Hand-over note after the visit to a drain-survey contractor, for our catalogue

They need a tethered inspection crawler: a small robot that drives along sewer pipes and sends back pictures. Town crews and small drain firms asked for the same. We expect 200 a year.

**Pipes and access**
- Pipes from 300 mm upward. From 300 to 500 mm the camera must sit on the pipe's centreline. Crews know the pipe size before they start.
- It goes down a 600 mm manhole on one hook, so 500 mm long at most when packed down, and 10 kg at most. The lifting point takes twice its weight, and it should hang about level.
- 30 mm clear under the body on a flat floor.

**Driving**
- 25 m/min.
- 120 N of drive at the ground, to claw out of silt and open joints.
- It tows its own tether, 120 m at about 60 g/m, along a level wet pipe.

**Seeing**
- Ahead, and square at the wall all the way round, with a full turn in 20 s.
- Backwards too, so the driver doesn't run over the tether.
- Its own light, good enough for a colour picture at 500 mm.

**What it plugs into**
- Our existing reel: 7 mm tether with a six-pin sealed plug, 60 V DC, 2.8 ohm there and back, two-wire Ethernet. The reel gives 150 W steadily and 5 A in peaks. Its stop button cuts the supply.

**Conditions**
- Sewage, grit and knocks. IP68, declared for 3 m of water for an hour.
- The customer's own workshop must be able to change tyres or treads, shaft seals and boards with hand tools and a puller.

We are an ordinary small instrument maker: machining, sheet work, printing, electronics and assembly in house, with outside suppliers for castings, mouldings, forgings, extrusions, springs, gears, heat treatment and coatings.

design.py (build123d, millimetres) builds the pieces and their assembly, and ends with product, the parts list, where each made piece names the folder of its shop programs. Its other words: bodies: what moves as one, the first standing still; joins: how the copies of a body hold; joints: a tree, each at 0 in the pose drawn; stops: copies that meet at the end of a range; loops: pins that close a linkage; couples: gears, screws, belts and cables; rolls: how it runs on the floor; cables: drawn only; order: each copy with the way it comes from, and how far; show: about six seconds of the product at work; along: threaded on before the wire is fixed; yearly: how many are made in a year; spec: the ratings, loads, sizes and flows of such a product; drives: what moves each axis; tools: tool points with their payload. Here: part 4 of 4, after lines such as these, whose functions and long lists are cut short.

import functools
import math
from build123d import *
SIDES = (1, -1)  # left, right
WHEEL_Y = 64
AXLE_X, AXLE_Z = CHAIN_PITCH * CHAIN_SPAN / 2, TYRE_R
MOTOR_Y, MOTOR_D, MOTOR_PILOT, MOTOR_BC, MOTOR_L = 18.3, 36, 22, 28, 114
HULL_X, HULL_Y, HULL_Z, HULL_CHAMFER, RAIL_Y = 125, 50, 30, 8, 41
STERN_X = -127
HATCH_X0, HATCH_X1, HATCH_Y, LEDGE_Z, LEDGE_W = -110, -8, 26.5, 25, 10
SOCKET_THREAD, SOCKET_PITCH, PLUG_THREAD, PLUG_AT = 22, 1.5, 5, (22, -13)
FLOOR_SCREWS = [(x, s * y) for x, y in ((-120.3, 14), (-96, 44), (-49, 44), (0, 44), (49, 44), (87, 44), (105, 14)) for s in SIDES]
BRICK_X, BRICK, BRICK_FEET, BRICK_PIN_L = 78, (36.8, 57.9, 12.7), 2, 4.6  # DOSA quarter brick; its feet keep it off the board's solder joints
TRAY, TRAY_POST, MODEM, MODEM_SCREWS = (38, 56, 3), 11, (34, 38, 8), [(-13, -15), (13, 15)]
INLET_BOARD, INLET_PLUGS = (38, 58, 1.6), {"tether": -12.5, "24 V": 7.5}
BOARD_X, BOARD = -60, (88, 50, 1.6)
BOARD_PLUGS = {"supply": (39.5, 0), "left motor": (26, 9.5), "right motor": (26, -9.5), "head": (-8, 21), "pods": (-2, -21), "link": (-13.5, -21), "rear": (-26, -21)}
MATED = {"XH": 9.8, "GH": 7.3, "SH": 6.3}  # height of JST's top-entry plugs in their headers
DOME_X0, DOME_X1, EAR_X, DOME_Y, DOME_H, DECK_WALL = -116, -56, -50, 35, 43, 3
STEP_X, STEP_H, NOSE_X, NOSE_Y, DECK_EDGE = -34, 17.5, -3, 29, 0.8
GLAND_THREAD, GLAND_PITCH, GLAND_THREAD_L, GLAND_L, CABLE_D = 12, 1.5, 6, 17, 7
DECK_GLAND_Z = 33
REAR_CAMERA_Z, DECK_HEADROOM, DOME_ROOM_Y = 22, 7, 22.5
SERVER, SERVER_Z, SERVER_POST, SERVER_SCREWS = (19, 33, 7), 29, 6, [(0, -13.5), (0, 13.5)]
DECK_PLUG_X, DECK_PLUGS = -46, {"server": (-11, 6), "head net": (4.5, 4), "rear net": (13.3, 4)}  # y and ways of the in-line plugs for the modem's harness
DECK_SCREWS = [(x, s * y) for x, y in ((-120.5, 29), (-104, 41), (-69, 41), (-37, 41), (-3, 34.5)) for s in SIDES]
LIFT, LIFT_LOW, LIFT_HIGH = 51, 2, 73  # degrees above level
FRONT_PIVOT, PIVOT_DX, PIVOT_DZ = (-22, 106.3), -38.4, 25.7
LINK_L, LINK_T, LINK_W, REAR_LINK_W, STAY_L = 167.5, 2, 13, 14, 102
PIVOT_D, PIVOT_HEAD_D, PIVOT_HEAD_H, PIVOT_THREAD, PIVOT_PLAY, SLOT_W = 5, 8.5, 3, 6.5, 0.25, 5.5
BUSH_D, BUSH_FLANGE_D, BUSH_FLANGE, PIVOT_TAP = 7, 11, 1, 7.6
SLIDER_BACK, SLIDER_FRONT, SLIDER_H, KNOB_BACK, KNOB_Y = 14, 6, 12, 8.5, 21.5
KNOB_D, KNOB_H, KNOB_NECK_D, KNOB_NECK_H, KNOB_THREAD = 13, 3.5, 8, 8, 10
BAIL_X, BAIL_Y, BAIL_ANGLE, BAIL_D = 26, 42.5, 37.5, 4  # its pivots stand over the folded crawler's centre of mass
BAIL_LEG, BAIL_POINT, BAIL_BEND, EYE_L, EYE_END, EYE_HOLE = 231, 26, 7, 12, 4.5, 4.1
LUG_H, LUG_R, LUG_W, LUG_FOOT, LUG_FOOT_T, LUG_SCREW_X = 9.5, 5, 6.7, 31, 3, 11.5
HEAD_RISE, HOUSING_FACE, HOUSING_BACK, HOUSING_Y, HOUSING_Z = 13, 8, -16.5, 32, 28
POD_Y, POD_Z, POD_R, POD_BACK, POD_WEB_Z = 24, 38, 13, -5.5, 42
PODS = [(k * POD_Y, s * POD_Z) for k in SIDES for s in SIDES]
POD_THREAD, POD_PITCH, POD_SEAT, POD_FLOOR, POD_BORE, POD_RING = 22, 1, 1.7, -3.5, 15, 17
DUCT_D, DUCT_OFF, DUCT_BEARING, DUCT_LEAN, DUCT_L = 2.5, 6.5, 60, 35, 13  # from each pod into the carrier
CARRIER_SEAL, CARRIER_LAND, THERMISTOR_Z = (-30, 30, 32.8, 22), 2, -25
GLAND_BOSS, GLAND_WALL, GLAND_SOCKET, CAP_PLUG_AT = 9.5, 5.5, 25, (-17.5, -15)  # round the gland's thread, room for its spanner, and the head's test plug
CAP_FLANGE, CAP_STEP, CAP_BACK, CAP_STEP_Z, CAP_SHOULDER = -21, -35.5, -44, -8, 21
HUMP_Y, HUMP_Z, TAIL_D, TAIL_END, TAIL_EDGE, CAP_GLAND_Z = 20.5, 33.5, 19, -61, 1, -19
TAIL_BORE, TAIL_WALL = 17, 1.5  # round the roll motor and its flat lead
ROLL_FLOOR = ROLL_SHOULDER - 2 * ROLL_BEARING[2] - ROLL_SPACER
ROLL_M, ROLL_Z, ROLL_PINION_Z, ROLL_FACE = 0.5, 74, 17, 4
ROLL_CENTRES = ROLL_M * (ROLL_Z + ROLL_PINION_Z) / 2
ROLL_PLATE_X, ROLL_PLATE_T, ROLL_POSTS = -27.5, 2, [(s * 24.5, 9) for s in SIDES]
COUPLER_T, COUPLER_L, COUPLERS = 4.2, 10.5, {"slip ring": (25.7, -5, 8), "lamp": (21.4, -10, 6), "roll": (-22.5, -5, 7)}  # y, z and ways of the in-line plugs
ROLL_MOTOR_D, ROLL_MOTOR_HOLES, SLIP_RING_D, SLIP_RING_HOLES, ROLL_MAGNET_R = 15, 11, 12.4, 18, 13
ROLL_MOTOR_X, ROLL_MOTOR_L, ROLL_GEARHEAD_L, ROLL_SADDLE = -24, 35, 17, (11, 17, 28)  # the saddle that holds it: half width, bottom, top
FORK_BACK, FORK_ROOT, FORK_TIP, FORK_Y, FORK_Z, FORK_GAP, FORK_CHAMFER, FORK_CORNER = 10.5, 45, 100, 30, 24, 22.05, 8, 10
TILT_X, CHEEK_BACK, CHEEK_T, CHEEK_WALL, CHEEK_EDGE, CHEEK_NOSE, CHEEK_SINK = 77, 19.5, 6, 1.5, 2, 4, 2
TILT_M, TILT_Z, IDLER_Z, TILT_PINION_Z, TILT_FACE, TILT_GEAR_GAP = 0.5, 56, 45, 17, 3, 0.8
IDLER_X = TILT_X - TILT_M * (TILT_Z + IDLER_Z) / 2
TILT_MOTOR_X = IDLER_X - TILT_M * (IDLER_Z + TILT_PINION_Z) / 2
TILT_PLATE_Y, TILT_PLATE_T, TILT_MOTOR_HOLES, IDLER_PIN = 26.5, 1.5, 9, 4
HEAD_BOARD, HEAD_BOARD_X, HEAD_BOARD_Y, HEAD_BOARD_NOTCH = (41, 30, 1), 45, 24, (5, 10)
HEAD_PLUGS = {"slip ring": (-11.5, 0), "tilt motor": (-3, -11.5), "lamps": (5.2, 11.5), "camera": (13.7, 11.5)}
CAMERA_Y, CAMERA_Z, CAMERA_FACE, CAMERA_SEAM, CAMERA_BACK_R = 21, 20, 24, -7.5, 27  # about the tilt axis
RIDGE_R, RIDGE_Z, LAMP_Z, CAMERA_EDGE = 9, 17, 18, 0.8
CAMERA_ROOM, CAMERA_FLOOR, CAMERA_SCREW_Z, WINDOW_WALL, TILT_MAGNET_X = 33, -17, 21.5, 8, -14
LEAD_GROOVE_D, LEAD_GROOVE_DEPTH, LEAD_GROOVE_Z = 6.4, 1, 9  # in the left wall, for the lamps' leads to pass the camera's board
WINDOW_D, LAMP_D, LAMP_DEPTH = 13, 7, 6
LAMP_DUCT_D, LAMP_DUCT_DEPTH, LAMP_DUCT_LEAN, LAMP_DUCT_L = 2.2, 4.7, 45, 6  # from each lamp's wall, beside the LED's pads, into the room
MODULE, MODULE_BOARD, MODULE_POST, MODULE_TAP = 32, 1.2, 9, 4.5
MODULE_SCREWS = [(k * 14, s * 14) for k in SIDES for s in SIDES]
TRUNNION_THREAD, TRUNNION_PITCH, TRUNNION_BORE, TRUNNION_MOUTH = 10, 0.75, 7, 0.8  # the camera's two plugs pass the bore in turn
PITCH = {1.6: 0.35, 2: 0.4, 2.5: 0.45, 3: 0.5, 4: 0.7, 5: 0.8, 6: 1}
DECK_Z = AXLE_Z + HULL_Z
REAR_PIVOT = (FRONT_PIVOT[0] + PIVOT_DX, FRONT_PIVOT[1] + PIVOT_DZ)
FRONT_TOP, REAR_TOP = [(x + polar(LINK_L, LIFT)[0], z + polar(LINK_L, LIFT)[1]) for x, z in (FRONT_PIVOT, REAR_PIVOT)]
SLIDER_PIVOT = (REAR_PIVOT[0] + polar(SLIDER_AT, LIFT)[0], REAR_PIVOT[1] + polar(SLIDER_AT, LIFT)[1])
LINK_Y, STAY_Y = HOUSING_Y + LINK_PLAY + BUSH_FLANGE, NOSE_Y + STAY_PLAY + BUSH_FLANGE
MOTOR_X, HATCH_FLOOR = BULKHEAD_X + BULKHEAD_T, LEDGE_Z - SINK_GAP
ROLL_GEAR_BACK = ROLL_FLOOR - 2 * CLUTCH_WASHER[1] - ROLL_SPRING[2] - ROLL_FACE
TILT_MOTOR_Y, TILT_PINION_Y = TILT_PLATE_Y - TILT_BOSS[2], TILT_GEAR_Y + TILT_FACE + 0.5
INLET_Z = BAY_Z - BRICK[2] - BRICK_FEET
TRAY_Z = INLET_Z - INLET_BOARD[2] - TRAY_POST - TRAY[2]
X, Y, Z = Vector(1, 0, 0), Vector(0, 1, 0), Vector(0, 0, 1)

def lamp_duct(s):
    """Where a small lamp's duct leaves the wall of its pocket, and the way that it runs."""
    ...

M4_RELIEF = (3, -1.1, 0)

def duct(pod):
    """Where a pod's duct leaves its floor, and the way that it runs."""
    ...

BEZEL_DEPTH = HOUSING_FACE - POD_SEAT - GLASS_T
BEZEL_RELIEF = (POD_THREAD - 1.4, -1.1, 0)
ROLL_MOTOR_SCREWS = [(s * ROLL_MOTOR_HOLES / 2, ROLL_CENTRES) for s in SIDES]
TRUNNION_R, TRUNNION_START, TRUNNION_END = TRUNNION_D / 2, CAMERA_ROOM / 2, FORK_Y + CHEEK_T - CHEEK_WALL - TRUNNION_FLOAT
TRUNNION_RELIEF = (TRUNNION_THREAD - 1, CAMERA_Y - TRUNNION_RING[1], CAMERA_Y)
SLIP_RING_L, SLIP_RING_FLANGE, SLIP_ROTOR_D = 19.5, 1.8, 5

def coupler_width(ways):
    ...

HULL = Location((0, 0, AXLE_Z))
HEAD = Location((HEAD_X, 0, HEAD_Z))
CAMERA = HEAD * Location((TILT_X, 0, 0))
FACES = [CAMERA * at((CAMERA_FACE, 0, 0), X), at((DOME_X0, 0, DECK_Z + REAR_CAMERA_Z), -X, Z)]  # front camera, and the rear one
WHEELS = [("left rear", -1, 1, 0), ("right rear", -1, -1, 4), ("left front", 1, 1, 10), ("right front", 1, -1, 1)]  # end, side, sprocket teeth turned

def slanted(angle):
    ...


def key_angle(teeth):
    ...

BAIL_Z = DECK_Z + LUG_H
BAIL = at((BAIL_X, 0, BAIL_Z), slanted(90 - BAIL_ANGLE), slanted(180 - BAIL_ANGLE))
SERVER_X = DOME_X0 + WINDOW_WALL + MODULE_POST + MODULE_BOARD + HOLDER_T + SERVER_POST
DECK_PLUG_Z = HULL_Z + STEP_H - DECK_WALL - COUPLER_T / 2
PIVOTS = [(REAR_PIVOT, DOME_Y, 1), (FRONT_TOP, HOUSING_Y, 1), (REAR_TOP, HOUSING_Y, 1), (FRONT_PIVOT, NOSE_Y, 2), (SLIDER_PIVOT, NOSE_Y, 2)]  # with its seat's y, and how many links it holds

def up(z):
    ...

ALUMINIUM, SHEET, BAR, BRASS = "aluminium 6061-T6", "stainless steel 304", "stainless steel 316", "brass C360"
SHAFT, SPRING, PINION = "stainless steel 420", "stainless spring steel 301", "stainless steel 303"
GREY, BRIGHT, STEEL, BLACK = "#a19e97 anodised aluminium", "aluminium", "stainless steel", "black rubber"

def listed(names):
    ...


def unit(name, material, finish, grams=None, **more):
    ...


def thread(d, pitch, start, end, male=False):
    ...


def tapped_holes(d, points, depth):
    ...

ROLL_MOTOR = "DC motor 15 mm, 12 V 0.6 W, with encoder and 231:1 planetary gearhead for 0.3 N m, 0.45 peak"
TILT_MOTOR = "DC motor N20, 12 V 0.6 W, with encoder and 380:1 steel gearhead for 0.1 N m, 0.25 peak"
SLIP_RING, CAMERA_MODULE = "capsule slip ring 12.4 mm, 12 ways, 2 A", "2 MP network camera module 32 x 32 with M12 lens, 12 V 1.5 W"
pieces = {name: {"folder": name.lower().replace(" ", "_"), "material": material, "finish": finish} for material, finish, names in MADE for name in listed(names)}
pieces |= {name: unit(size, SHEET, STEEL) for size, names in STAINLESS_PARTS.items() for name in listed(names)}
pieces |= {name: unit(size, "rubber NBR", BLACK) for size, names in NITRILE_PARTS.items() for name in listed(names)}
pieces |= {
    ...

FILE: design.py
    "Roll motor": unit(ROLL_MOTOR, "steel", "zinc steel", 27, threads=tapped_holes(2, [(x, 0) for x, _ in ROLL_MOTOR_SCREWS], 4)),
    "Roll motor shaft": unit(ROLL_MOTOR, "steel", "steel"),
    "Tilt motor": unit(TILT_MOTOR, "steel", "zinc steel", 12, threads=tapped_holes(1.6, [(0, s * TILT_MOTOR_HOLES / 2) for s in SIDES], 2.5)),
    "Tilt motor shaft": unit(TILT_MOTOR, "steel", "steel"),
    "Motor mitre gear": unit("mitre gear m1.5 z16, case-hardened, D-bore 8 x 7, hub ground to 12 g6", "case-hardening steel 16MnCr5", "blackened steel"),
    "Needle bearing": unit("drawn-cup needle bearing HK1210, 12 x 16 x 10", "bearing steel 100Cr6", "steel", 4.6),
    "Pinion washer": unit("oiled bronze thrust washer 12 x 20 x 1", "sintered bronze", "bronze"),
    "Pinion bush": unit("oiled bronze bush ISO 2795 5 x 8 x 12", "sintered bronze", "bronze"),
    "Axle mitre gear": unit("mitre gear m1.5 z16, case-hardened, bore 10 with two flats", "case-hardening steel 16MnCr5", "blackened steel"),
    "Chain": unit("roller chain 04C, 76 links, riveted endless", "steel", "blackened steel", 70),
    "Key": unit("parallel key DIN 6885 A 3 x 3 x 8", SHEET, STEEL),
    "Wheel key": unit("parallel key DIN 6885 A 3 x 3 x 12", SHEET, STEEL),
    "Spindle circlip": unit("circlip DIN 471 20 x 1.2", "spring steel", "blackened steel", flexible=True),
    "Tilt circlip": unit("circlip DIN 471 10 x 1", "spring steel", "blackened steel", flexible=True),
    "Tilt clutch spring": unit("disc spring DIN 2093 C 20 x 10.2 x 0.5, 1.15 high when free", "spring steel", "blackened steel"),
    "Roll clutch spring": unit("nested wave spring 20.5 x 26, 3.8 high when free, 270 N at 2", SPRING, STEEL, 2),
    "Tilt washer": unit("polymer thrust washer 12 x 22 x 1", "acetal (POM)", "dark grey plastic"),
    "Bush": unit("flanged polymer plain bearing 5 x 7 x 3", "acetal (POM)", "dark grey plastic"),
    "Tray spacer": unit("spacer sleeve 3.2 x 6 x 11", BRASS, "brass"),
    "Gland": unit("cable gland M12 x 1.5 with O-ring, IP68, for 7 mm cable", BRASS, "nickel", threads=[thread(GLAND_THREAD, GLAND_PITCH, (0, 0, 0), (0, 0, -GLAND_THREAD_L), True)]),
    "Tether socket": unit("panel socket M22 x 1.5 with O-ring, 6 pins, IP68, 125 V 5 A a pin", SHEET, STEEL, 65, threads=[thread(SOCKET_THREAD, SOCKET_PITCH, (0, 0, 0), (0, 0, -12), True)]),
    "Test plug": unit("sealing plug M5 with bonded seal", SHEET, STEEL, threads=[thread(PLUG_THREAD, PITCH[PLUG_THREAD], (0, 0, 0), (0, 0, -8), True)]),
    "Converter": unit("quarter-brick DC/DC converter 18-75 V to 24 V, 200 W, DOSA pins, on when low, short-circuit proof", ALUMINIUM, "black plastic", 80),
    "Modem": unit("two-wire Ethernet modem with 3-port switch, insulated base, 12 V 2 W", "FR4", "green plastic", 18),
    "Serial server": unit("serial server module, 10/100 Ethernet with magnetics to 3.3 V UART, 12 V 0.6 W", "FR4", "green plastic", 6),
    "Server screw": unit("thread-forming screw for plastics 2.2 x 7", SHEET, STEEL, threads=[thread(2.2, -0.98, (0, 0, 0), (0, 0, -7), True)]),
    "Heat pad": unit("thermal putty pad 54 x 44 x 1, 3 W/mK", "silicone", "grey rubber"),
    "Board pad": unit("insulating thermal pad 22 x 26 x 0.5, glass-reinforced, adhesive on both sides", "silicone", "grey rubber"),
    "Desiccant": unit("silica gel pack 5 g", "felt", "white plastic", 5),
    "Head desiccant": unit("silica gel pack 2 g", "felt", "white plastic", 2),
    "Lamp thermistor": unit("NTC thermistor 10k, insulated", "ABS", "black plastic"),
    **{name.capitalize() + " plug": unit(f"keyed wire-to-wire plug and socket, 1.25 mm, {ways} ways, 1 A", "PA6", "white plastic") for name, (*_, ways) in (COUPLERS | DECK_PLUGS).items()},
    "Slip ring": unit(SLIP_RING, "ABS", "black plastic", 8),
    "Slip ring rotor": unit(SLIP_RING, "ABS", "black plastic", 2),
    "Home switch": unit("Hall switch TO-92S, 3.3 V", "ABS", "black plastic"),
    "Roll magnet": {"bought": "MAGNET 3x2"},
    "Tilt magnet": {"bought": "MAGNET 6x2"},
    "Front camera": unit(CAMERA_MODULE, "FR4", "black plastic", 18),
    "Rear camera": unit(CAMERA_MODULE + ", tapped posts", "FR4", "black plastic", 18, threads=tapped_holes(2, MODULE_SCREWS, MODULE_POST + MODULE_BOARD)),
    "Main LED": unit("LED module 12 mm on aluminium, 9.6 V 0.83 A 8 W", ALUMINIUM, "#f2efc0 plastic"),
    "Small LED": unit("LED module 6.6 mm on aluminium, 3 V 0.67 A 2 W", ALUMINIUM, "#f2efc0 plastic"),
    "Reflector": unit("LED reflector 14.6 mm", "PC", "white plastic"),
    "Pod glass": unit("toughened glass disc 20.7 x 2", "glass", "clear"),
    "Window glass": unit("sapphire glass disc 18.8 x 2", "glass", "clear"),
    "Lamp glass": unit("sapphire glass disc 12.8 x 2", "glass", "clear"),
}
pivot_taps = lambda x, y, z: [thread(4, PITCH[4], (x, s * y, z), (x, s * (y - PIVOT_TAP), z)) for s in SIDES]
trunnion_thread = [thread(TRUNNION_THREAD, TRUNNION_PITCH, (0, 0, TRUNNION_START), (0, 0, TRUNNION_RELIEF[1]), True)]
pivot_thread = [thread(4, PITCH[4], (0, 0, -PIVOT_THREAD), (0, 0, M4_RELIEF[1]), True)]
for name, threads in {
    "Lamp housing": [thread(POD_THREAD, POD_PITCH, (HOUSING_FACE, y, z), (POD_SEAT + 1.6, y, z)) for y, z in PODS] + pivot_taps(0, HOUSING_Y, -HEAD_RISE),
    "Carrier cap": [thread(GLAND_THREAD, GLAND_PITCH, (CAP_STEP, 0, CAP_GLAND_Z), (CAP_STEP + GLAND_WALL, 0, CAP_GLAND_Z))] + pivot_taps(PIVOT_DX, HOUSING_Y, PIVOT_DZ - HEAD_RISE),
    "Deck cover": pivot_taps(FRONT_PIVOT[0], NOSE_Y, FRONT_PIVOT[1] - DECK_Z) + pivot_taps(REAR_PIVOT[0], DOME_Y, REAR_PIVOT[1] - DECK_Z),
    "Slider": pivot_taps(0, NOSE_Y, 0) + [thread(4, PITCH[4], (-KNOB_BACK, s * KNOB_Y, REAR_LINK_W / 2), (-KNOB_BACK, s * KNOB_Y, REAR_LINK_W / 2 - SLIDER_H)) for s in SIDES],
    "Camera shell": [thread(TRUNNION_THREAD, TRUNNION_PITCH, (0, TRUNNION_RELIEF[1], 0), (0, TRUNNION_START, 0))],
    "Bezel": [thread(POD_THREAD, POD_PITCH, (0, 0, -BEZEL_DEPTH), (0, 0, BEZEL_RELIEF[1]), True)],
    "Knob": [thread(4, PITCH[4], (0, 0, -KNOB_THREAD), (0, 0, M4_RELIEF[1]), True)],
    "Pivot screw": pivot_thread, "Long pivot screw": pivot_thread, "Stop screw": pivot_thread, "Cable trunnion": trunnion_thread,
}.items():
    pieces[name]["threads"] = threads
pieces["Chain tensioner"]["flexible"] = True


def copies(name, *numbers):
    return [f"{name}-{n}" for n in numbers or (1,)]


def run(name, count, first=1):
    return copies(name, *range(first, first + count))


def each(names, n=1):
    return [f"{name}-{n}" for name in listed(names)]


def point(place, xyz=(0, 0, 0)):
    return [round(v, 3) for v in (place * Location(xyz)).position]


def in_plane(xz, y=0):
    return [xz[0], y, xz[1]]


def hinge(name, on, moves, where, axis, **more):
    return {"name": name, "type": "hinge", "on": on, "moves": moves, "at": where, "axis": list(axis), **more}


def put(names, way=None, travel=30, **more):
    return {"put": names if isinstance(names, list) else [names], **({"from": list(way), "travel": travel} if way is not None else {}), **more}


def group(name, *steps):
    return {"group": name, "steps": list(steps)}


HANDS = list(zip((1, 2), SIDES, ("left", "right")))
bodies = {"hull": ["Hull-1"]}
for n, (name, end, s, _) in enumerate(WHEELS, 1):
    shaft = each("Drive axle, Axle mitre gear, Mitre clip", n) if end < 0 else copies("Idler axle", n - 2)
    bodies[name + " wheel"] = shaft + each("Rim, Tyre, Flinger, Sprocket, Key, Wheel key, Wheel washer, Wheel nut", n) + copies("Axle bearing inner", n, n + 4)
for n, s, hand in HANDS:
    bodies[hand + " motor"] = each("Drive motor shaft, Motor mitre gear, Pinion washer, Pinion bearing inner", n)
    bodies[hand + " link"] = copies("Front link", n) + copies("Bush", n, n + 2)
    bodies[hand + " stay"] = copies("Stay", n) + copies("Bush", n + 8, n + 10)

bodies |= {
    "rear arm": run("Rear link", 2) + copies("Bridge plate") + run("Bush", 4, 5),
    "slider": copies("Slider") + run("Knob", 2) + run("Long pivot screw", 2, 3) + run("Pivot washer", 2, 9) + run("Slider washer", 2),
    "bail": copies("Bail"),
    "carrier": each("Lamp housing, Carrier cap, Cap seal, Roll seal, Outer spacer, Bearing retainer, Roll motor plate, Home switch, Roll motor, Slip ring") + each("Gland, Test plug", 2) + run("Pivot screw", 4)
    + run("Pivot washer", 4, 3) + each("Pinion bush, Lamp thermistor, Slip ring plug, Lamp plug, Roll plug")
    + [c for name in listed("Cap screw, Main LED, Reflector, Pod O-ring, Pod glass, Bezel, Retainer screw") for c in run(name, 4)]
    + [c for name in listed("Roll bearing outer, Plate spacer, Plate screw, Roll motor screw, Slip ring screw") for c in run(name, 2)],
    "roll pinion": each("Roll motor shaft, Roll pinion"),
    "fork": each("Fork, Roll spindle, Spindle O-ring, Inner spacer, Roll gear, Roll clutch spring, Clutch plate, Spindle circlip, Roll magnet, Slip ring rotor, Rotor grommet, Tilt motor plate, Tilt motor, Idler pin, Head board, Board pad")
    + run("Spindle screw", 4) + run("Fork screw", 4) + run("Cheek screw", 12)
    + [c for name in listed("Roll bearing inner, Clutch washer, Tilt dowel, Cheek cover, Cheek seal, Tilt motor screw, Tilt seal, Tilt bearing outer") for c in run(name, 2)],
    "tilt pinion": each("Tilt motor shaft, Tilt pinion"),
    "idler": copies("Idler gear"),
    "camera": each("Camera shell, Camera cap, Camera seal, Front camera, Faceplate, Window glass, Window O-ring, Cable trunnion, Drive trunnion, Tilt gear, Tilt clutch spring, Tilt circlip, Tilt magnet, Head desiccant")
    + run("Front camera screw", 4) + run("Face screw", 4) + [c for name in listed("Camera screw, Trunnion O-ring, Small LED, Lamp glass, Lamp O-ring, Tilt bearing inner, Tilt washer") for c in run(name, 2)],
}

joins = [
    *[[f"Axle bearing outer-{n}", "Hull-1", "press"] for n in range(1, 5)],
    *[[f"Axle bearing outer-{n + 4}", f"Seal carrier-{n}", "press"] for n in range(1, 5)],
    *[[f"Tilt bearing outer-{n}", "Fork-1", "press"] for n in (1, 2)], ["Idler pin-1", "Fork-1", "press"],
    *[[part, "Motor bulkhead-1", "press"] for part in run("Needle bearing", 2) + run("Pinion bearing outer", 2)], ["Pinion bush-1", "Lamp housing-1", "press"],
    *[[dowel, "Hull-1", "press"] for dowel in run("Side dowel", 4) + run("Bulkhead dowel", 2)], *[[dowel, "Fork-1", "press"] for dowel in run("Tilt dowel", 2)],
    *[[f"Bush-{n + k}", f"{link}-{n}", "press"] for n in (1, 2) for link, ks in (("Front link", (0, 2)), ("Rear link", (4, 6)), ("Stay", (8, 10))) for k in ks],
    ["Rotor grommet-1", "Roll spindle-1", "press"], ["Slip ring rotor-1", "Rotor grommet-1", "press"],
    *[[f"Roll bearing {part}-{n}", seat, "press"] for n in (1, 2) for part, seat in (("outer", "Lamp housing-1"), ("inner", "Roll spindle-1"))],
    # Every lip faces the water and runs on a ground track; the room between an axle's two lips is packed with grease.
    # The seals' rubber jackets are 0.2 over size as sold, and are drawn as fitted
    *[[f"Axle seal-{n + k}", f"Seal carrier-{n}", "press"] for n in range(1, 5) for k in (0, 4)],
    ["Roll seal-1", "Lamp housing-1", "press"], *[[f"Tilt seal-{n}", "Fork-1", "press"] for n in (1, 2)],
    *[["Bridge plate-1", f"Rear link-{n}", "weld"] for n in (1, 2)],  # TIG, stitched along both edges on a jig that pins the links' eyes
    ["Spindle circlip-1", "Roll spindle-1", "snap"], ["Tilt circlip-1", "Drive trunnion-1", "snap"],
    ["Converter-1", "Inlet board-1", "solder"],
    *[[f"Tyre-{n}", f"Rim-{n}", "glue"] for n in range(1, 5)],
    *[[f"Main LED-{n}", "Lamp housing-1", "glue"] for n in range(1, 5)],  # thermal adhesive
    *[[f"Small LED-{n}", "Camera shell-1" if n < 3 else "Deck cover-1", "glue"] for n in range(1, 5)],  # likewise
    *[[f"Reflector-{n}", f"Main LED-{n}", "glue"] for n in range(1, 5)],
    ["Tilt magnet-1", "Camera cap-1", "glue"],  # potted flush with epoxy against the water
    ["Roll magnet-1", "Clutch plate-1", "glue"], ["Lamp thermistor-1", "Lamp housing-1", "glue"],
    *[[part, "Roll motor plate-1", "glue"] for part in each("Home switch, Slip ring plug, Lamp plug, Roll plug")],  # the plugs by their socket halves
    *[[part, "Deck cover-1", "glue"] for part in each("Server plug, Head net plug, Rear net plug")],  # likewise
    ["Desiccant-1", "Bottom cover-1", "glue"], ["Head desiccant-1", "Camera cap-1", "glue"], ["Heat pad-1", "Hull-1", "glue"],  # self-adhesive
    ["Board pad-1", "Fork-1", "glue"], ["Head board-1", "Board pad-1", "glue"],  # likewise; it holds the board's free end
    # Retaining compound: it keeps the slid-on rings from creeping, and the tongue, which carries the torque, from rattling.
    *[[f"Pinion bearing inner-{n}", f"Motor mitre gear-{n}", "glue"] for n in (1, 2)], ["Drive trunnion-1", "Camera shell-1", "glue"],
    # Axles and trunnions slide into their bearings by hand. Their compound is of medium strength, which a puller frees, and is kept off the seal tracks.
    *[[f"Axle bearing inner-{n + k}", bodies[name + " wheel"][0], "glue"] for n, (name, *_) in enumerate(WHEELS, 1) for k in (0, 4)],
    ["Tilt bearing inner-1", "Cable trunnion-1", "glue"], ["Tilt bearing inner-2", "Drive trunnion-1", "glue"],
    *[[screw_copy, seat, "glue"] for screws, seat in (
        (run("Stop screw", 2) + run("Long pivot screw", 2), "Deck cover-1"), (run("Pivot screw", 2), "Lamp housing-1"), (run("Pivot screw", 2, 3), "Carrier cap-1"),
        (run("Long pivot screw", 2, 3), "Slider-1"), (each("Cable trunnion"), "Camera shell-1"), (run("Spindle screw", 4), "Fork-1"),
        (run("Lug screw", 4), "Hull-1"), (run("Bulkhead screw", 4), "Motor bulkhead-1"),
        *[(run("Motor screw", 4, 4 * n - 3), f"Drive motor-{n}") for n in (1, 2)],
    ) for screw_copy in screws],
]

# The bail lies back on the rear pivots' heads, and forward on the rails.
BAIL_REST = math.degrees(math.atan2(REAR_PIVOT[1] - BAIL_Z, BAIL_X - REAR_PIVOT[0]) + math.asin((PIVOT_HEAD_D + BAIL_D) / 2 / math.hypot(REAR_PIVOT[1] - BAIL_Z, BAIL_X - REAR_PIVOT[0])))
BAIL_OVER = 180 + math.degrees(math.atan2(LUG_H - BAIL_D / 2, HULL_X - HULL_CHAMFER - BAIL_X))
joints = [
    *[hinge(name + " wheel", "hull", name + " wheel", [end * AXLE_X, s * WHEEL_Y, AXLE_Z], Y) for name, end, s, _ in WHEELS],
    *[hinge(hand + " motor", "hull", hand + " motor", [MOTOR_X, s * MOTOR_Y, AXLE_Z], X) for _, s, hand in HANDS],
    # The head pushes the slider with 71 N at most; the two knobs, wet and finger tight at 0.3 N m, hold 225 N.
    hinge("lift", "hull", "left link", in_plane(FRONT_PIVOT, LINK_Y), -Y, range=[LIFT_LOW - LIFT, LIFT_HIGH - LIFT], holds_by=["Knob-1", "Bridge plate-1"]),
    hinge("lift top", "left link", "carrier", in_plane(FRONT_TOP, LINK_Y), Y),
    hinge("right link", "hull", "right link", in_plane(FRONT_PIVOT, -LINK_Y), -Y),
    hinge("rear arm", "hull", "rear arm", in_plane(REAR_PIVOT), -Y),
    # It is drawn clamped to the bridge plate; with the knobs eased, the slots let it stand 0.27 clear.
    {"name": "slider", "type": "slide", "on": "rear arm", "moves": "slider", "at": in_plane(SLIDER_PIVOT), "axis": list(slanted(LIFT))},
    *[hinge(hand + " stay", "hull", hand + " stay", in_plane(FRONT_PIVOT, s * STAY_Y), -Y) for _, s, hand in HANDS],
    hinge("head roll", "carrier", "fork", point(HEAD), X, range=[-180, 180]),
    hinge("roll pinion", "carrier", "roll pinion", point(HEAD, (ROLL_GEAR_BACK, 0, ROLL_CENTRES)), X),
    hinge("head tilt", "fork", "camera", point(CAMERA), -Y, range=[-90, 90]),
    hinge("idler", "fork", "idler", point(HEAD, (IDLER_X, -FORK_Y, 0)), -Y),
    hinge("tilt pinion", "fork", "tilt pinion", point(HEAD, (TILT_MOTOR_X, -FORK_Y, 0)), -Y),
    # The wave washers stand 1.5 high when free, and the lock nuts set their friction; they are drawn pressed flat
    hinge("bail", "hull", "bail", [BAIL_X, 0, BAIL_Z], Y, range=[round(BAIL_REST - BAIL_ANGLE, 1), round(BAIL_OVER - BAIL_ANGLE, 1)], holds_by=["Wave washer-1", "Bail-1"]),
]


def window_steps(n, way):
    """Lamps, glasses and faceplate of the front (1) or rear (2) camera."""
    pair = lambda name: run(name, 2, 2 * n - 1)
    return [put(pair("Small LED"), way), put(pair("Lamp O-ring") + copies("Window O-ring", n), way), put(pair("Lamp glass") + copies("Window glass", n), way),
            put(copies("Faceplate", n), way), put(run("Face screw", 4, 4 * n - 3), way)]


def bearing(name, n):
    return [f"{name} bearing inner-{n}", f"{name} bearing outer-{n}"]


def cheek_steps(n, s):
    return [group(f"cheek {n}", put(f"Cheek cover-{n}"), put(f"Cheek seal-{n}", -s * Y)), put(f"@cheek {n}", s * Y), put(run("Cheek screw", 6, 6 * n - 5), s * Y)]


order = [put("Hull-1"), put(each("Tether socket, Test plug"), -X)]
for n, (name, end, s, teeth) in enumerate(WHEELS, 1):
    order += [put(bearing("Axle", n), s * Y),
              group(name + " axle", put(bodies[name + " wheel"][0]), put(f"Key-{n}", slanted(key_angle(teeth)), 10), put(f"Sprocket-{n}", -s * Y))]
# Each endless chain is laid round its two sprockets on the bench, and goes in with both axles.
for n, s, hand in HANDS:
    order += [group(hand + " chain", put(f"@{hand} rear axle"), put(f"@{hand} front axle", s * Y), put(f"Chain-{n}", in_place="wound")),
              put(f"@{hand} chain", s * Y, 40), put(run("Chain tensioner", 2, 2 * n - 1), s * Y), put(run("Side dowel", 2, 2 * n - 1), s * Y)]
for n, s, _ in HANDS:
    order += [put(f"Axle mitre gear-{n}", path=[[0, -11 * s, 0], [0, 0, -60]]), put(f"Mitre clip-{n}", -Z, 50)]
order += [
    # Both bearings are pressed by their outer rings, and the gears slide in by hand, so that no force passes through the balls.
    group("motors", put("Motor bulkhead-1"), put(run("Needle bearing", 2), -X), *[put(bearing("Pinion", n), X) for n in (1, 2)], *[put(each("Drive motor, Drive motor shaft", n), X) for n in (1, 2)],
          put(run("Motor screw", 8), -X), put(run("Pinion washer", 2), -X), put(run("Motor mitre gear", 2), -X)),
    put("@motors", path=[[5.5, 0, 0], [0, 0, -60]]), put(run("Bulkhead dowel", 2), Z), put(run("Bulkhead screw", 4), Z),
    group("converter", put("Inlet board-1"), put("Converter-1", Z)), put("@converter", -Z, 50), put(run("Tray spacer", 4), -Z, 45),
    group("tray", put("Tray-1"), put("Modem-1", -Z), put(run("Modem screw", 2), -Z)),
    # With hatch and floor both open, the modem's harness is laid over the motors, and ends in its three plugs above the hatch.
    put("@tray", -Z, 40), put(run("Tray screw", 4), -Z, 50),
]
for n, s, _ in HANDS:
    order += [put(f"Side seal-{n}", s * Y), put(f"Side cover-{n}", s * Y, 60), put(run("Side screw", 12, 12 * n - 11), s * Y)]
for n, (name, end, s, teeth) in enumerate(WHEELS, 1):
    order += [group(name + " carrier", put(f"Seal carrier-{n}"), put(f"Axle seal-{n}", -s * Y), put(f"Axle seal-{n + 4}", -s * Y), put(bearing("Axle", n + 4), -s * Y), put(f"Carrier O-ring-{n}", -s * Y, 10)),
              put(f"@{name} carrier", s * Y, 55), put(run("Carrier screw", 4, 4 * n - 3), s * Y)]
order += [
    put("Heat pad-1", Z), put("Main board-1", Z), put(run("Board screw", 4), Z), put("Deck seal-1", Z),
    group("deck", put("Deck cover-1"), put("Gland-1", X), group("rear camera", put("Camera holder-1"), put("Rear camera-1", -X), put(run("Rear camera screw", 4), X),
                                                                put("Serial server-1", X), put(run("Server screw", 2), X)),
          put("@rear camera", path=[[6, 0, 0], [0, 0, -50]]), put(run("Holder screw", 2), -Z), put(each("Server plug, Head net plug, Rear net plug"), -Z), *window_steps(2, -X)),
    # All the deck's leads are plugged in at the hatch, so it comes off again without the floor. The floor is shut last, on fresh desiccant.
    put("@deck", Z), put(run("Deck screw", len(DECK_SCREWS)), Z, 50),
    put("Bottom seal-1", -Z), group("floor", put("Bottom cover-1"), put("Desiccant-1", Z)), put("@floor", -Z), put(run("Bottom screw", len(FLOOR_SCREWS)), -Z),
    group("camera", put("Camera shell-1"), *window_steps(1, X), put("Front camera-1", -X), put(run("Front camera screw", 4), -X), put("Camera seal-1", -X),
          group("camera cap", put("Camera cap-1"), put("Head desiccant-1", X)), put("@camera cap", -X), put(run("Camera screw", 2), -X), put("Tilt magnet-1", Y)),
    group("tilt drive", put("Tilt motor plate-1"), put(each("Tilt motor, Tilt motor shaft"), Y), put(run("Tilt motor screw", 2), -Y)),
    group("left trunnion", put("Cable trunnion-1"), put("Trunnion O-ring-1", -Y, 10)),
    group("right trunnion", put("Drive trunnion-1"), put("Trunnion O-ring-2", Y, 10), *[put(part, -Y, 10) for part in each("Tilt gear, Tilt clutch spring, Tilt circlip")]),
    # The camera's two plugs go ahead of it through the left washer and bearing, and then through the trunnion; its loose cores lie flat in the gap as it slides in.
    group("fork", put("Fork-1"), put("Spindle O-ring-1", -X), put("Roll spindle-1", -X), put(run("Spindle screw", 4), -X, 50),
          *[step for n, s, _ in HANDS for step in (put(f"Tilt seal-{n}", s * Y), put(bearing("Tilt", n), s * Y))],
          put("@camera", X, 60), put(run("Tilt washer", 2), X, 40), *[put(f"@{hand} trunnion", s * Y) for _, s, hand in HANDS],
          put(copies("Idler pin") + run("Tilt dowel", 2), -Y), put("@tilt drive", -Y, 40), put(run("Fork screw", 2, 3), -Y), put("Tilt pinion-1", -Y), put("Idler gear-1", -Y), *cheek_steps(2, -1)),
    group("roll drive", put("Roll motor plate-1"), put(each("Roll motor, Roll motor shaft"), -X), put(run("Roll motor screw", 2), X),
          put(each("Slip ring, Slip ring rotor"), -X), put(run("Slip ring screw", 2), -X), put("Rotor grommet-1", X), put(each("Home switch, Slip ring plug, Roll plug"), X), put("Lamp plug-1", X)),
    group("head", put("Lamp housing-1"), put("Pinion bush-1", -X), *[put(run(name, 4), X) for name in listed("Main LED, Reflector, Pod O-ring, Pod glass, Bezel")], put("Roll seal-1", X),
          put(bearing("Roll", 1), -X), put(each("Inner spacer, Outer spacer"), -X), put(bearing("Roll", 2), -X), put("Bearing retainer-1", -X), put(run("Retainer screw", 4), -X),
          put("Lamp thermistor-1", -X), put("@fork", X, 45),
          *[put(part, -X) for part in ("Clutch washer-1", "Roll clutch spring-1", "Clutch washer-2", "Roll gear-1", "Clutch plate-1", "Spindle circlip-1", "Roll magnet-1", "Roll pinion-1")],
          # The slip ring's plug goes ahead of it down the spindle, and is drawn out at the left cheek, which is still open.
          put(run("Plate spacer", 2), -X), put("@roll drive", -X), put(run("Plate screw", 2), -X), put("Board pad-1", Y), put("Head board-1", Y), put(run("Fork screw", 2), Y), *cheek_steps(1, 1),
          # The orange cable comes made up with both glands; its plugs pass the M12 holes end first, and are joined before the cap is shut.
          group("cap", put("Carrier cap-1"), put(each("Gland, Test plug", 2), -X)), put("Cap seal-1", -X, 50), put("@cap", -X, 50), put(run("Cap screw", 4), -X)),
    group("rear arm", put("Bridge plate-1"), *[put(f"Rear link-{n}", s * Y) for n, s, _ in HANDS], *[put(copies("Bush", n + 4, n + 6), -s * Y, 10) for n, s, _ in HANDS]),
    put("@rear arm", Z, 40), put("Slider-1", -slanted(LIFT + 90), 15), put(run("Knob", 2), slanted(LIFT + 90)), put("@head", X, 60),
]
for n, s, hand in HANDS:
    order += [group(hand + " stay", put(f"Stay-{n}"), put(copies("Bush", n + 8, n + 10), -s * Y, 10)), put(f"@{hand} stay", X, 40), put(f"Slider washer-{n}", -slanted(LIFT + 90), 20),
              group(hand + " link", put(f"Front link-{n}"), put(copies("Bush", n, n + 2), -s * Y, 10)), put(f"@{hand} link", s * Y),
              put(copies("Pivot washer", *range(n, 2 * len(PIVOTS) + 1, 2)), s * Y), put(copies("Stop screw", n) + copies("Pivot screw", n, n + 2) + copies("Long pivot screw", n, n + 2), s * Y)]
order += [put(run("Bail lug", 2), Z, 15), put(run("Lug screw", 4), Z, 15)]
order += [put("Bail-1", slanted(180 - BAIL_ANGLE), 20), put(run("Wave washer", 2), Z, 15)]
for n, s, _ in HANDS:
    order += [put(f"Bail bolt-{n}", -s * Y, 20), put(f"Bail washer-{n}", s * Y), put(f"Bail nut-{n}", s * Y)]
# The wheel nuts take 5 N m: 4.2 kN, which is 180 MPa on the axle's shoulder and 11 on the hub.
for n, (name, end, s, teeth) in enumerate(WHEELS, 1):
    order += [put(f"Flinger-{n}", s * Y), put(f"Wheel key-{n}", slanted(key_angle(teeth)), 10), group(name + " wheel", put(f"Rim-{n}"), put(f"Tyre-{n}", s * Y)), put(f"@{name} wheel", s * Y, 45),
              put(f"Wheel washer-{n}", s * Y), put(f"Wheel nut-{n}", s * Y)]


def along(body, place, *points):
    """A cable's way through points of one frame; a point may end with the direction that holds there."""
    spots = [Vector(p[:3]) for p in points]
    legs = [(b - a).normalized() for a, b in zip(spots, spots[1:])]
    ways = [Vector(p[3]) if len(p) > 3 else before + after for p, before, after in zip(points, legs[:1] + legs, legs + legs[-1:])]
    turn = Location((0, 0, 0), place.orientation)
    return [[body, point(place, spot), point(turn, way.normalized())] for spot, way in zip(spots, ways)]


def cable(d, colour, body, place, *points, then=()):
    return {"d": d, "finish": colour + " rubber", "through": [*along(body, place, *points), *then]}


def plug(name, series, aside=0):
    """Where a lead gathers over its mated plug on the main board."""
    return BOARD_X + BOARD_PLUGS[name][0] + aside, BOARD_PLUGS[name][1], LEDGE_Z + BOARD[2] + MATED[series] + 1.5


def head_plug(name):
    """Likewise on the head board; the cheek cover stands 3.2 over the plugs."""
    return HEAD_BOARD_X + HEAD_PLUGS[name][0], HEAD_BOARD_Y + HEAD_BOARD[2] + MATED["SH"] + 1.5, -HEAD_PLUGS[name][1]


def coupler(name, end, aside=0):
    """The lower (-1) or upper (1) end of an in-line plug in the carrier."""
    y, z, ways = COUPLERS[name]
    return ROLL_PLATE_X + coupler_width(ways) / 2 + aside, y, z + end * COUPLER_L / 2, Z


def to_modem(s, z):
    """Down past the board's front edge, between the motors, to the modem."""
    return [(-21, s * 13, 41.5), (-13, s * 11, 31, -Z), (-12.5, s * 8.5, 21), (-7, s * 4, z + 2), (4, s * 1.2, z, X), (GAP_X - 7.5, s * 1.2, z, X), (GAP_X, s * 3, z - 9, -Z), (GAP_X + 0.5, s * 5, -13, -Z), (MODEM_PORT, s * 6, TRAY_Z - 4.5, X)]


def at_deck_plug(name, end):
    """The rear (-1) or front (1) end of an in-line plug under the deck."""
    return DECK_PLUG_X + end * COUPLER_L / 2, DECK_PLUGS[name][0], DECK_PLUG_Z, X


def from_lamp(s, hand):
    """From one of the pads on a small LED's top, down its duct."""
    start, way = lamp_duct(s)
    aside, over = 0.42 * hand * X, Vector(0, -s * abs(way.Z), abs(way.Y))
    return [(0.9 * hand, s * (LAMP_Z - 2.1), 2 - LAMP_DEPTH), *[(*(start + depth * way + aside + lift * over), way) for depth, lift in ((0.4, 0.5), (LAMP_DUCT_L - 0.8, 0.3))]]


def lamp_link(body, face, hand):
    """Joins a camera's two lamps in series, round that side of the lens."""
    middle = -WINDOW_WALL - 1.2
    return cable(0.8, "white", body, face, *from_lamp(1, hand), (4 * hand, 8, middle), (8.5 * hand, 0, middle), (4 * hand, -8, middle), *backward(from_lamp(-1, hand)))


def backward(points):
    return [(*p[:3], *[-way for way in p[3:]]) for p in points[::-1]]


def front_lamp_lead(s, colour):
    """Along its groove past the camera's board, and through the hollow trunnion to the head board."""
    wall, axis, board = CAMERA_ROOM / 2 + 0.2, -CAMERA_FACE, -WINDOW_WALL - MODULE_POST
    x, y, z = head_plug("lamps")
    return cable(0.8, colour, "camera", FACES[0], *from_lamp(s, 1), (5, s * 9.2, -10.5), (13, s * LEAD_GROOVE_Z, -12), (wall, s * LEAD_GROOVE_Z, board + 0.6, -Z), (wall, s * LEAD_GROOVE_Z, board - MODULE_BOARD, -Z),
                 (13.5, s * 8, axis + 2), (12.5, s * 4.5, axis), (TRUNNION_START, s * 1.6, axis, X),
                 then=along("fork", HEAD, (TILT_X, 27, s * 1.6, Y), (TILT_X - 6, UNDER_CHEEK, s * 1.6, -X), (64, UNDER_CHEEK, s * 0.5 - 1.5), (x + s * 0.5, y, z, (-1, 0, -1))))


def rear_lamp_lead(s, colour):
    """Down in front of the camera's board, and under its holder to the main board."""
    return cable(0.8, colour, "hull", FACES[1], *from_lamp(s, -1), (-5, s * 9.6, -11), (-14, s * 10, -12.5),
                 then=along("hull", HULL, (-99, s * 9.5 - 0.5, 33.3, X), (-93.5, s * 5 - 7, 33.8), (-89.5 + s * 0.5, -15.5, 36.5), (*plug("rear", "GH", s * 0.5), (0.3, -1, -1))))


def to_pod(k, s, aside):
    """Through a pod's duct to one pad of its LED."""
    start, way = duct((k * POD_Y, s * POD_Z))
    return [(*(start + depth * way + aside * way.cross(X).normalized()), -way) for depth in (DUCT_L - 1.5, -0.8)]


def pod_string(s):
    """The upper (1) or lower (-1) pair of pods in series on the lamp plug."""
    def feed(aside):
        x = coupler("lamp", 1, aside)[0]
        return [coupler("lamp", 1, aside), *([(x, 19.5, 7), (-18, 15, 18.5)] if s > 0 else [(x, 19.2, -1, -Y), (x, 17.2, -6, -Z), (x, 15, -14), (-18, 13, -20.5)])]

    return [cable(0.9, "red", "carrier", HEAD, *feed(1.2 * s), *to_pod(1, s, 0.48)),
            cable(0.9, "white", "carrier", HEAD, *backward(to_pod(1, s, -0.48)), (-14.4, 10, s * 29.2), (-14.4, -10, s * 29.2), *to_pod(-1, s, 0.48)),
            cable(0.9, "black", "carrier", HEAD, *feed(2.4 * s), (-14, 8, s * 27.5, -Y), (-14, -11, s * 27.5, -Y), *to_pod(-1, s, -0.48))]


SOCKET_IN, GLAND_IN, DECK_GLAND = STERN_X + 12, CAP_STEP + GLAND_THREAD_L, (DOME_X1 - GLAND_THREAD_L, 0, HULL_Z + DECK_GLAND_Z)
SHEATH_END = GLAND_IN + 1
MODULE_BACK, INLET_X, INLET_PLUG_Z = WINDOW_WALL + MODULE_POST + 3.7, BRICK_X - INLET_BOARD[0] / 2 + 2, INLET_Z - INLET_BOARD[2] - 3
REAR_CAMERA, SERVER_PORT = (DOME_X0 + MODULE_BACK, 0, HULL_Z + REAR_CAMERA_Z - 6), (SERVER_X + SERVER[2], -5, HULL_Z + SERVER_Z)
GAP_X, MODEM_PORT, UNDER_CHEEK = MOTOR_X + MOTOR_L + 2.5, BRICK_X - MODEM[0] / 2 + 2, FORK_Y + CHEEK_T - CHEEK_WALL - 1.4
POLES = ((1, "red"), (-1, "black"))
RIBBON_Z = ROLL_CENTRES - (ROLL_MOTOR_D + TAIL_BORE) / 4
OVER_PLATE = lambda s: [(-23, s * 19.6, 7.5), (-24, s * 16.5, 16), (-28.5, s * 15.7, 21, -X)]
# Supply rails
#   60 V at the reel's fused supply: 120 m of tether with 1.5 mm2 a pole (2.8 ohm, two pins a pole) leave 48 V at the peak of 4.3 A. It goes from the socket to the
#     inlet board (J1), whose fuse, surge diode and filter stand at the converter's pins. The reel's stop button breaks it, and with it every drive.
#   24 V, 8.3 A: from the converter, by the inlet board's J2, to the main board (J1, fused 10 A); it feeds both wheel motors, the pods' drivers and the 12 V rail, 7.7 A at most.
#   12 V, 3 A: from the main board's step-down converter; it feeds modem, serial server, cameras, the small lamps' drivers, roll motor and head board.
#   12 V for the head, 0.66 A: behind the electronic fuse U13, which limits it to 0.9 A and retries, so a chafed cable or wet head neither burns the 1 A plugs nor stops the hull.
#   3.3 V, 0.1 A: from a regulator on each board; it feeds controllers, encoders, Hall switches, the accelerometer and the hull's leak sensor.
# Loads
#   Wheel motors, 2.1 A rated and 2.7 A peak, with their encoders: main board U1 and U2, by J2 and J3 and a six-core lead each. They have no brakes; on a slope the bridges hold them, and without power the main board's relays K1 and K2 short them.
#   Roll motor, 0.14 A peak, with its encoder, and the roll home switch: main board U3 and U6, by J4, the orange cable and the roll plug.
#   Pods, two strings of two at 0.83 A: main board U9 and U10, by J7, the orange cable and the lamp plug. The thermistor comes back by that plug and J4, and U6 dims the pods to hold the carrier at 55 C, and to about a fifth at full drive.
#   Rear camera, and its lamps at 0.67 A: main board U11, by J6.
#   Tilt motor, 0.14 A peak, with its encoder: head board U1, by J2. Front camera, and its lamps at 0.67 A: head board U5, by J3, J4 and the hollow trunnion; the lamps' leads pass the camera's board in two grooves.
#   Head board: 12 V, its serial line and the camera's network pairs come by the orange cable, the slip ring plug and the slip ring.
#   Modem: the tether's data pair on one side; both cameras and the serial server on its three Ethernet ports. Main board J5 feeds modem and server, and takes the commands from the server's UART.
#     Its harness ends under the deck: the server plug carries that port and the modem's supply, the two net plugs the cameras' pairs.
# A lead of several cores is drawn as one cable, which ends over its plug on a board
cables = [
    # The head cable, 20 x 0.08 mm2, hangs free between its glands; it is drawn as following the left link
    cable(CABLE_D, "#f26a1b", "hull", HULL, DECK_GLAND, (DOME_X1 + GLAND_L, *DECK_GLAND[1:]),
          then=along("left link", up(0), (-14, -9, 133.5, (1, -0.6, 0.55)), (3, -20, 149), (10.5, -25, 171), (11.5, -24, 196), (11, -15, 216, (0.05, 0.66, 0.75)))
          + along("carrier", HEAD, (CAP_STEP - GLAND_L, 0, CAP_GLAND_Z), (SHEATH_END, 0, CAP_GLAND_Z))),
    # Inside the hull
    cable(3, "red", "hull", HULL, (SOCKET_IN, 1.6, -3, X), (-101, 1.6, -11), (-84, 1.6, -22.5, X), (30, 1.6, -22.5, X), (GAP_X - 7.5, 6, -22), (GAP_X, 11, -12, Z), (INLET_X, -INLET_PLUGS["tether"], INLET_PLUG_Z, X)),
    cable(2, "blue", "hull", HULL, (SOCKET_IN, -2, -3, X), (-101, -2, -11), (-84, -2, -22.5, X), (MODEM_PORT, -2, -22.5, X)),
    cable(3, "red", "hull", HULL, (INLET_X, -INLET_PLUGS["24 V"], INLET_PLUG_Z, -X), (GAP_X + 0.2, -6, 4, Z), (GAP_X - 9.5, 0, 15, -X), (-4, 0, 15, -X), (-11.5, 0, 23, Z), (-11.5, 0, 32, Z), (*plug("supply", "XH"), (-1, 0, -0.5))),
    *[cable(3, "black", "hull", HULL, (MOTOR_X + MOTOR_L - 3, s * 9.5, 13.4), (32, s * 3.5, 15, -X), (-4, s * 3.5, 15, -X), (-11.5, s * 4.5, 23, Z), (-11.5, s * 5, 32, Z), (-22, s * 7, 41.5, -X), (*plug(hand + " motor", "XH"), (-1, 0, -1)))
      for _, s, hand in HANDS],
    cable(1.5, "grey", "hull", HULL, (*plug("link", "GH", 2), Z), (-66, -17, 41), (-58, -13.5, 42.4), at_deck_plug("server", -1)),
    cable(2, "grey", "hull", HULL, (*plug("link", "GH", -1), Z), (-74, -16, 49), (*SERVER_PORT, -X)),
    cable(2, "blue", "hull", HULL, (*Vector(SERVER_PORT) + (0, 4, -5), X), (-74, -6, 49), (-62, -9.5, 42.5, X), at_deck_plug("server", -1)),
    cable(2, "blue", "hull", HULL, (*REAR_CAMERA, X), (-75, 6, 44), at_deck_plug("rear net", -1)),
    cable(2, "blue", "hull", HULL, (*DECK_GLAND, -X), (-70, 0, 54, -Z), (-60, 4, 42.5, X), at_deck_plug("head net", -1)),
    # The modem's harness; like the deck's other leads it has 60 of slack, for the deck to lie beside the hatch, which is left out
    cable(2.4, "blue", "hull", HULL, at_deck_plug("server", 1), (-31, -13, 42.5), *to_modem(-1, 10.5)),
    cable(2, "blue", "hull", HULL, at_deck_plug("rear net", 1), (-31, 14.8, 42.4), *to_modem(1.1, 11.5)),
    cable(2, "blue", "hull", HULL, at_deck_plug("head net", 1), (-31, 10.5, 43.2), *to_modem(0.8, 9.6)),
    cable(3, "grey", "hull", HULL, (*DECK_GLAND, -X), (-72, 7, 56), (-71, 17, 46), (*plug("head", "GH"), -Z)),
    cable(2, "red", "hull", HULL, (*DECK_GLAND, -X), (-69, -6, 57), (-68.5, -16, 45), (*plug("pods", "GH"), (0.5, -0.2, -1))),
    cable(2, "grey", "hull", HULL, (*REAR_CAMERA, X), (-88, -7, 45.5), (-86, -18, 42), (*plug("rear", "GH"), -Z)),
    *[rear_lamp_lead(*pole) for pole in POLES], lamp_link("hull", FACES[1], 1),
    # Inside the carrier and the head
    *[cable(2, "grey", "carrier", HEAD, (SHEATH_END, 0, CAP_GLAND_Z, (1, math.copysign(0.5, y), 0)), (coupler(name, -1)[0], 0.8 * y, CAP_GLAND_Z - 0.3), coupler(name, -1)) for name, (y, *_) in COUPLERS.items()],
    *[lead for s in SIDES for lead in pod_string(s)],
    cable(1, "white", "carrier", HEAD, coupler("lamp", 1), (-22.4, 19.3, 0, -Y), (-22.4, 17.3, -6, -Z), (-22, 14, -15), (-17.5, 9, -22), (ROLL_FLOOR - 1, 2.5, THERMISTOR_Z)),
    cable(2, "grey", "carrier", HEAD, coupler("slip ring", 1), *OVER_PLATE(1), (-35, 13, 14), (-38.5, 5, 4), (ROLL_PLATE_X - ROLL_PLATE_T - SLIP_RING_FLANGE, 0, 0, X)),
    # The roll motor's lead is a flat one, and lies under the motor in the tail.
    cable(0.8, "black", "carrier", HEAD, coupler("roll", 1), *OVER_PLATE(-1), (-33, -12.5, 16), (-36, -4.5, 13.8), (-41, 0, RIBBON_Z, -X), (ROLL_MOTOR_X - ROLL_MOTOR_L + 2, 0, RIBBON_Z + 0.2, -X)),
    cable(1, "black", "carrier", HEAD, coupler("roll", 1, -4), (-26.2, -18, 5.5, Y), (ROLL_PLATE_X + 0.8, -ROLL_MAGNET_R - 0.5, 2, -Z)),
    cable(2, "grey", "fork", HEAD, (ROLL_PLATE_X - ROLL_PLATE_T + SLIP_RING_L + 5, 0, 0, X), (19, 1.5, 0), (25, 4.8, 0), (27, 12, 0), (26.3, 26, 0, Y), (*head_plug("slip ring"), X)),
    cable(1.8, "black", "fork", HEAD, (TILT_MOTOR_X - 2, 28 - TILT_MOTOR_Y, 2, Y), (29.5, 18, 3), (26.5, 26, 3, Y), (32, UNDER_CHEEK - 0.3, 6.5, (1, 0, 0.5)), (*head_plug("tilt motor"), (1, 0, 0.3))),
    cable(1.5, "grey", "fork", HEAD, (*head_plug("lamps"), (1, 0, 0.6)), (65, UNDER_CHEEK, -3.5)),
    cable(2, "grey", "fork", HEAD, (*head_plug("camera"), (0.5, 0, 1)), (65, UNDER_CHEEK, -3.5), (TILT_X - 6, UNDER_CHEEK, 0, X), (TILT_X, 27, 0, -Y),
          then=along("camera", CAMERA, (0, TRUNNION_START - 1, 0, -Y), (CAMERA_FACE - MODULE_BACK, 5, 0, (1, -1, 0)))),
    *[front_lamp_lead(*pole) for pole in POLES], lamp_link("camera", FACES[0], -1),
]

product = {
    "name": "Pipe inspection crawler",
    "yearly": 200,

    "pieces": pieces,
    "bodies": bodies,
    "joins": joins,
    "joints": joints,
    "loops": [{"between": ["right link", "carrier"], "at": in_plane(FRONT_TOP, -LINK_Y), "axis": list(Y)}, {"between": ["rear arm", "carrier"], "at": in_plane(REAR_TOP), "axis": list(Y)},
              *[{"between": [hand + " stay", "slider"], "at": in_plane(SLIDER_PIVOT, s * STAY_Y), "axis": list(Y)} for _, s, hand in HANDS]],
    "stops": [*[{"joint": "lift", "at": angle - LIFT, "between": ["Long pivot screw-3", "Rear link-1"]} for angle in (LIFT_LOW, LIFT_HIGH)],
              {"joint": "bail", "at": joints[-1]["range"][0], "between": ["Bail-1", "Stop screw-1"]}, {"joint": "bail", "at": joints[-1]["range"][1], "between": ["Bail-1", "Hull-1"]}],
    "couples": [
        *[{"follows": hand + " motor", "drive": hand + " rear wheel", "ratio": -s, "between": [f"Motor mitre gear-{n}", f"Axle mitre gear-{n}"]} for n, s, hand in HANDS],
        *[{"follows": hand + " front wheel", "drive": hand + " rear wheel", "between": [f"Sprocket-{n + 2}", f"Sprocket-{n}"], "belt": f"Chain-{n}"} for n, _, hand in HANDS],
        {"follows": "roll pinion", "drive": "head roll", "ratio": -ROLL_Z / ROLL_PINION_Z, "between": ["Roll pinion-1", "Roll gear-1"]},
        {"follows": "idler", "drive": "head tilt", "ratio": -TILT_Z / IDLER_Z, "between": ["Idler gear-1", "Tilt gear-1"]},
        {"follows": "tilt pinion", "drive": "idler", "ratio": -IDLER_Z / TILT_PINION_Z, "between": ["Tilt pinion-1", "Idler gear-1"]},
    ],
    "drives": [
        # Each side's two wheels share 4.15 N m; 68 rpm is 28 m/min on the 130 mm tyre, and 25 on its taper in a 300 mm pipe. All peaks are those of the bridges' current limits.
        *[{"joint": hand + " rear wheel", "by": each("Drive motor, Drive motor shaft", n), "rated": 4.15, "peak": 5.2, "speed": 406} for n, _, hand in HANDS],
        {"joint": "head roll", "by": each("Roll motor, Roll motor shaft"), "rated": 0.6, "peak": 1, "speed": 20},
        {"joint": "head tilt", "by": each("Tilt motor, Tilt motor shaft"), "rated": 0.3, "peak": 0.5, "speed": 24},
    ],
    "tools": [{"on": "Faceplate-1", "at": point(FACES[0]), "payload_kg": 0}],
    "rolls": {"along": [1, 0, 0], "wheels": [[name + " wheel", f"Tyre-{n}"] for n, (name, *_) in enumerate(WHEELS, 1)]},
    "cables": cables,
    "order": order,
    "show": [
        {"move": {"lift": LIFT_LOW - LIFT + 1}, "seconds": 1},
        {"light": True, "seconds": 0.3},
        {"move": {"roll": 250}, "seconds": 1.5},
        {"move": {"lift": 0}, "seconds": 1},
        {"move": {"head tilt": 85}, "seconds": 0.8},
        {"move": {"head roll": 180}, "seconds": 1.2},
        {"move": {"head roll": 0, "head tilt": -45}, "seconds": 1.2},
    ],
    "spec": {"grams": 8500, "volts": 60, "watts": 150, "ip": 68,
             "loads": [{"on": "Bail-1", "newtons": 170, "way": list(slanted(180 - BAIL_ANGLE)), "at": point(BAIL, (BAIL_LEG + BAIL_POINT - BAIL_D / 2, 0, 0))}]},  # twice its weight on the hook
}
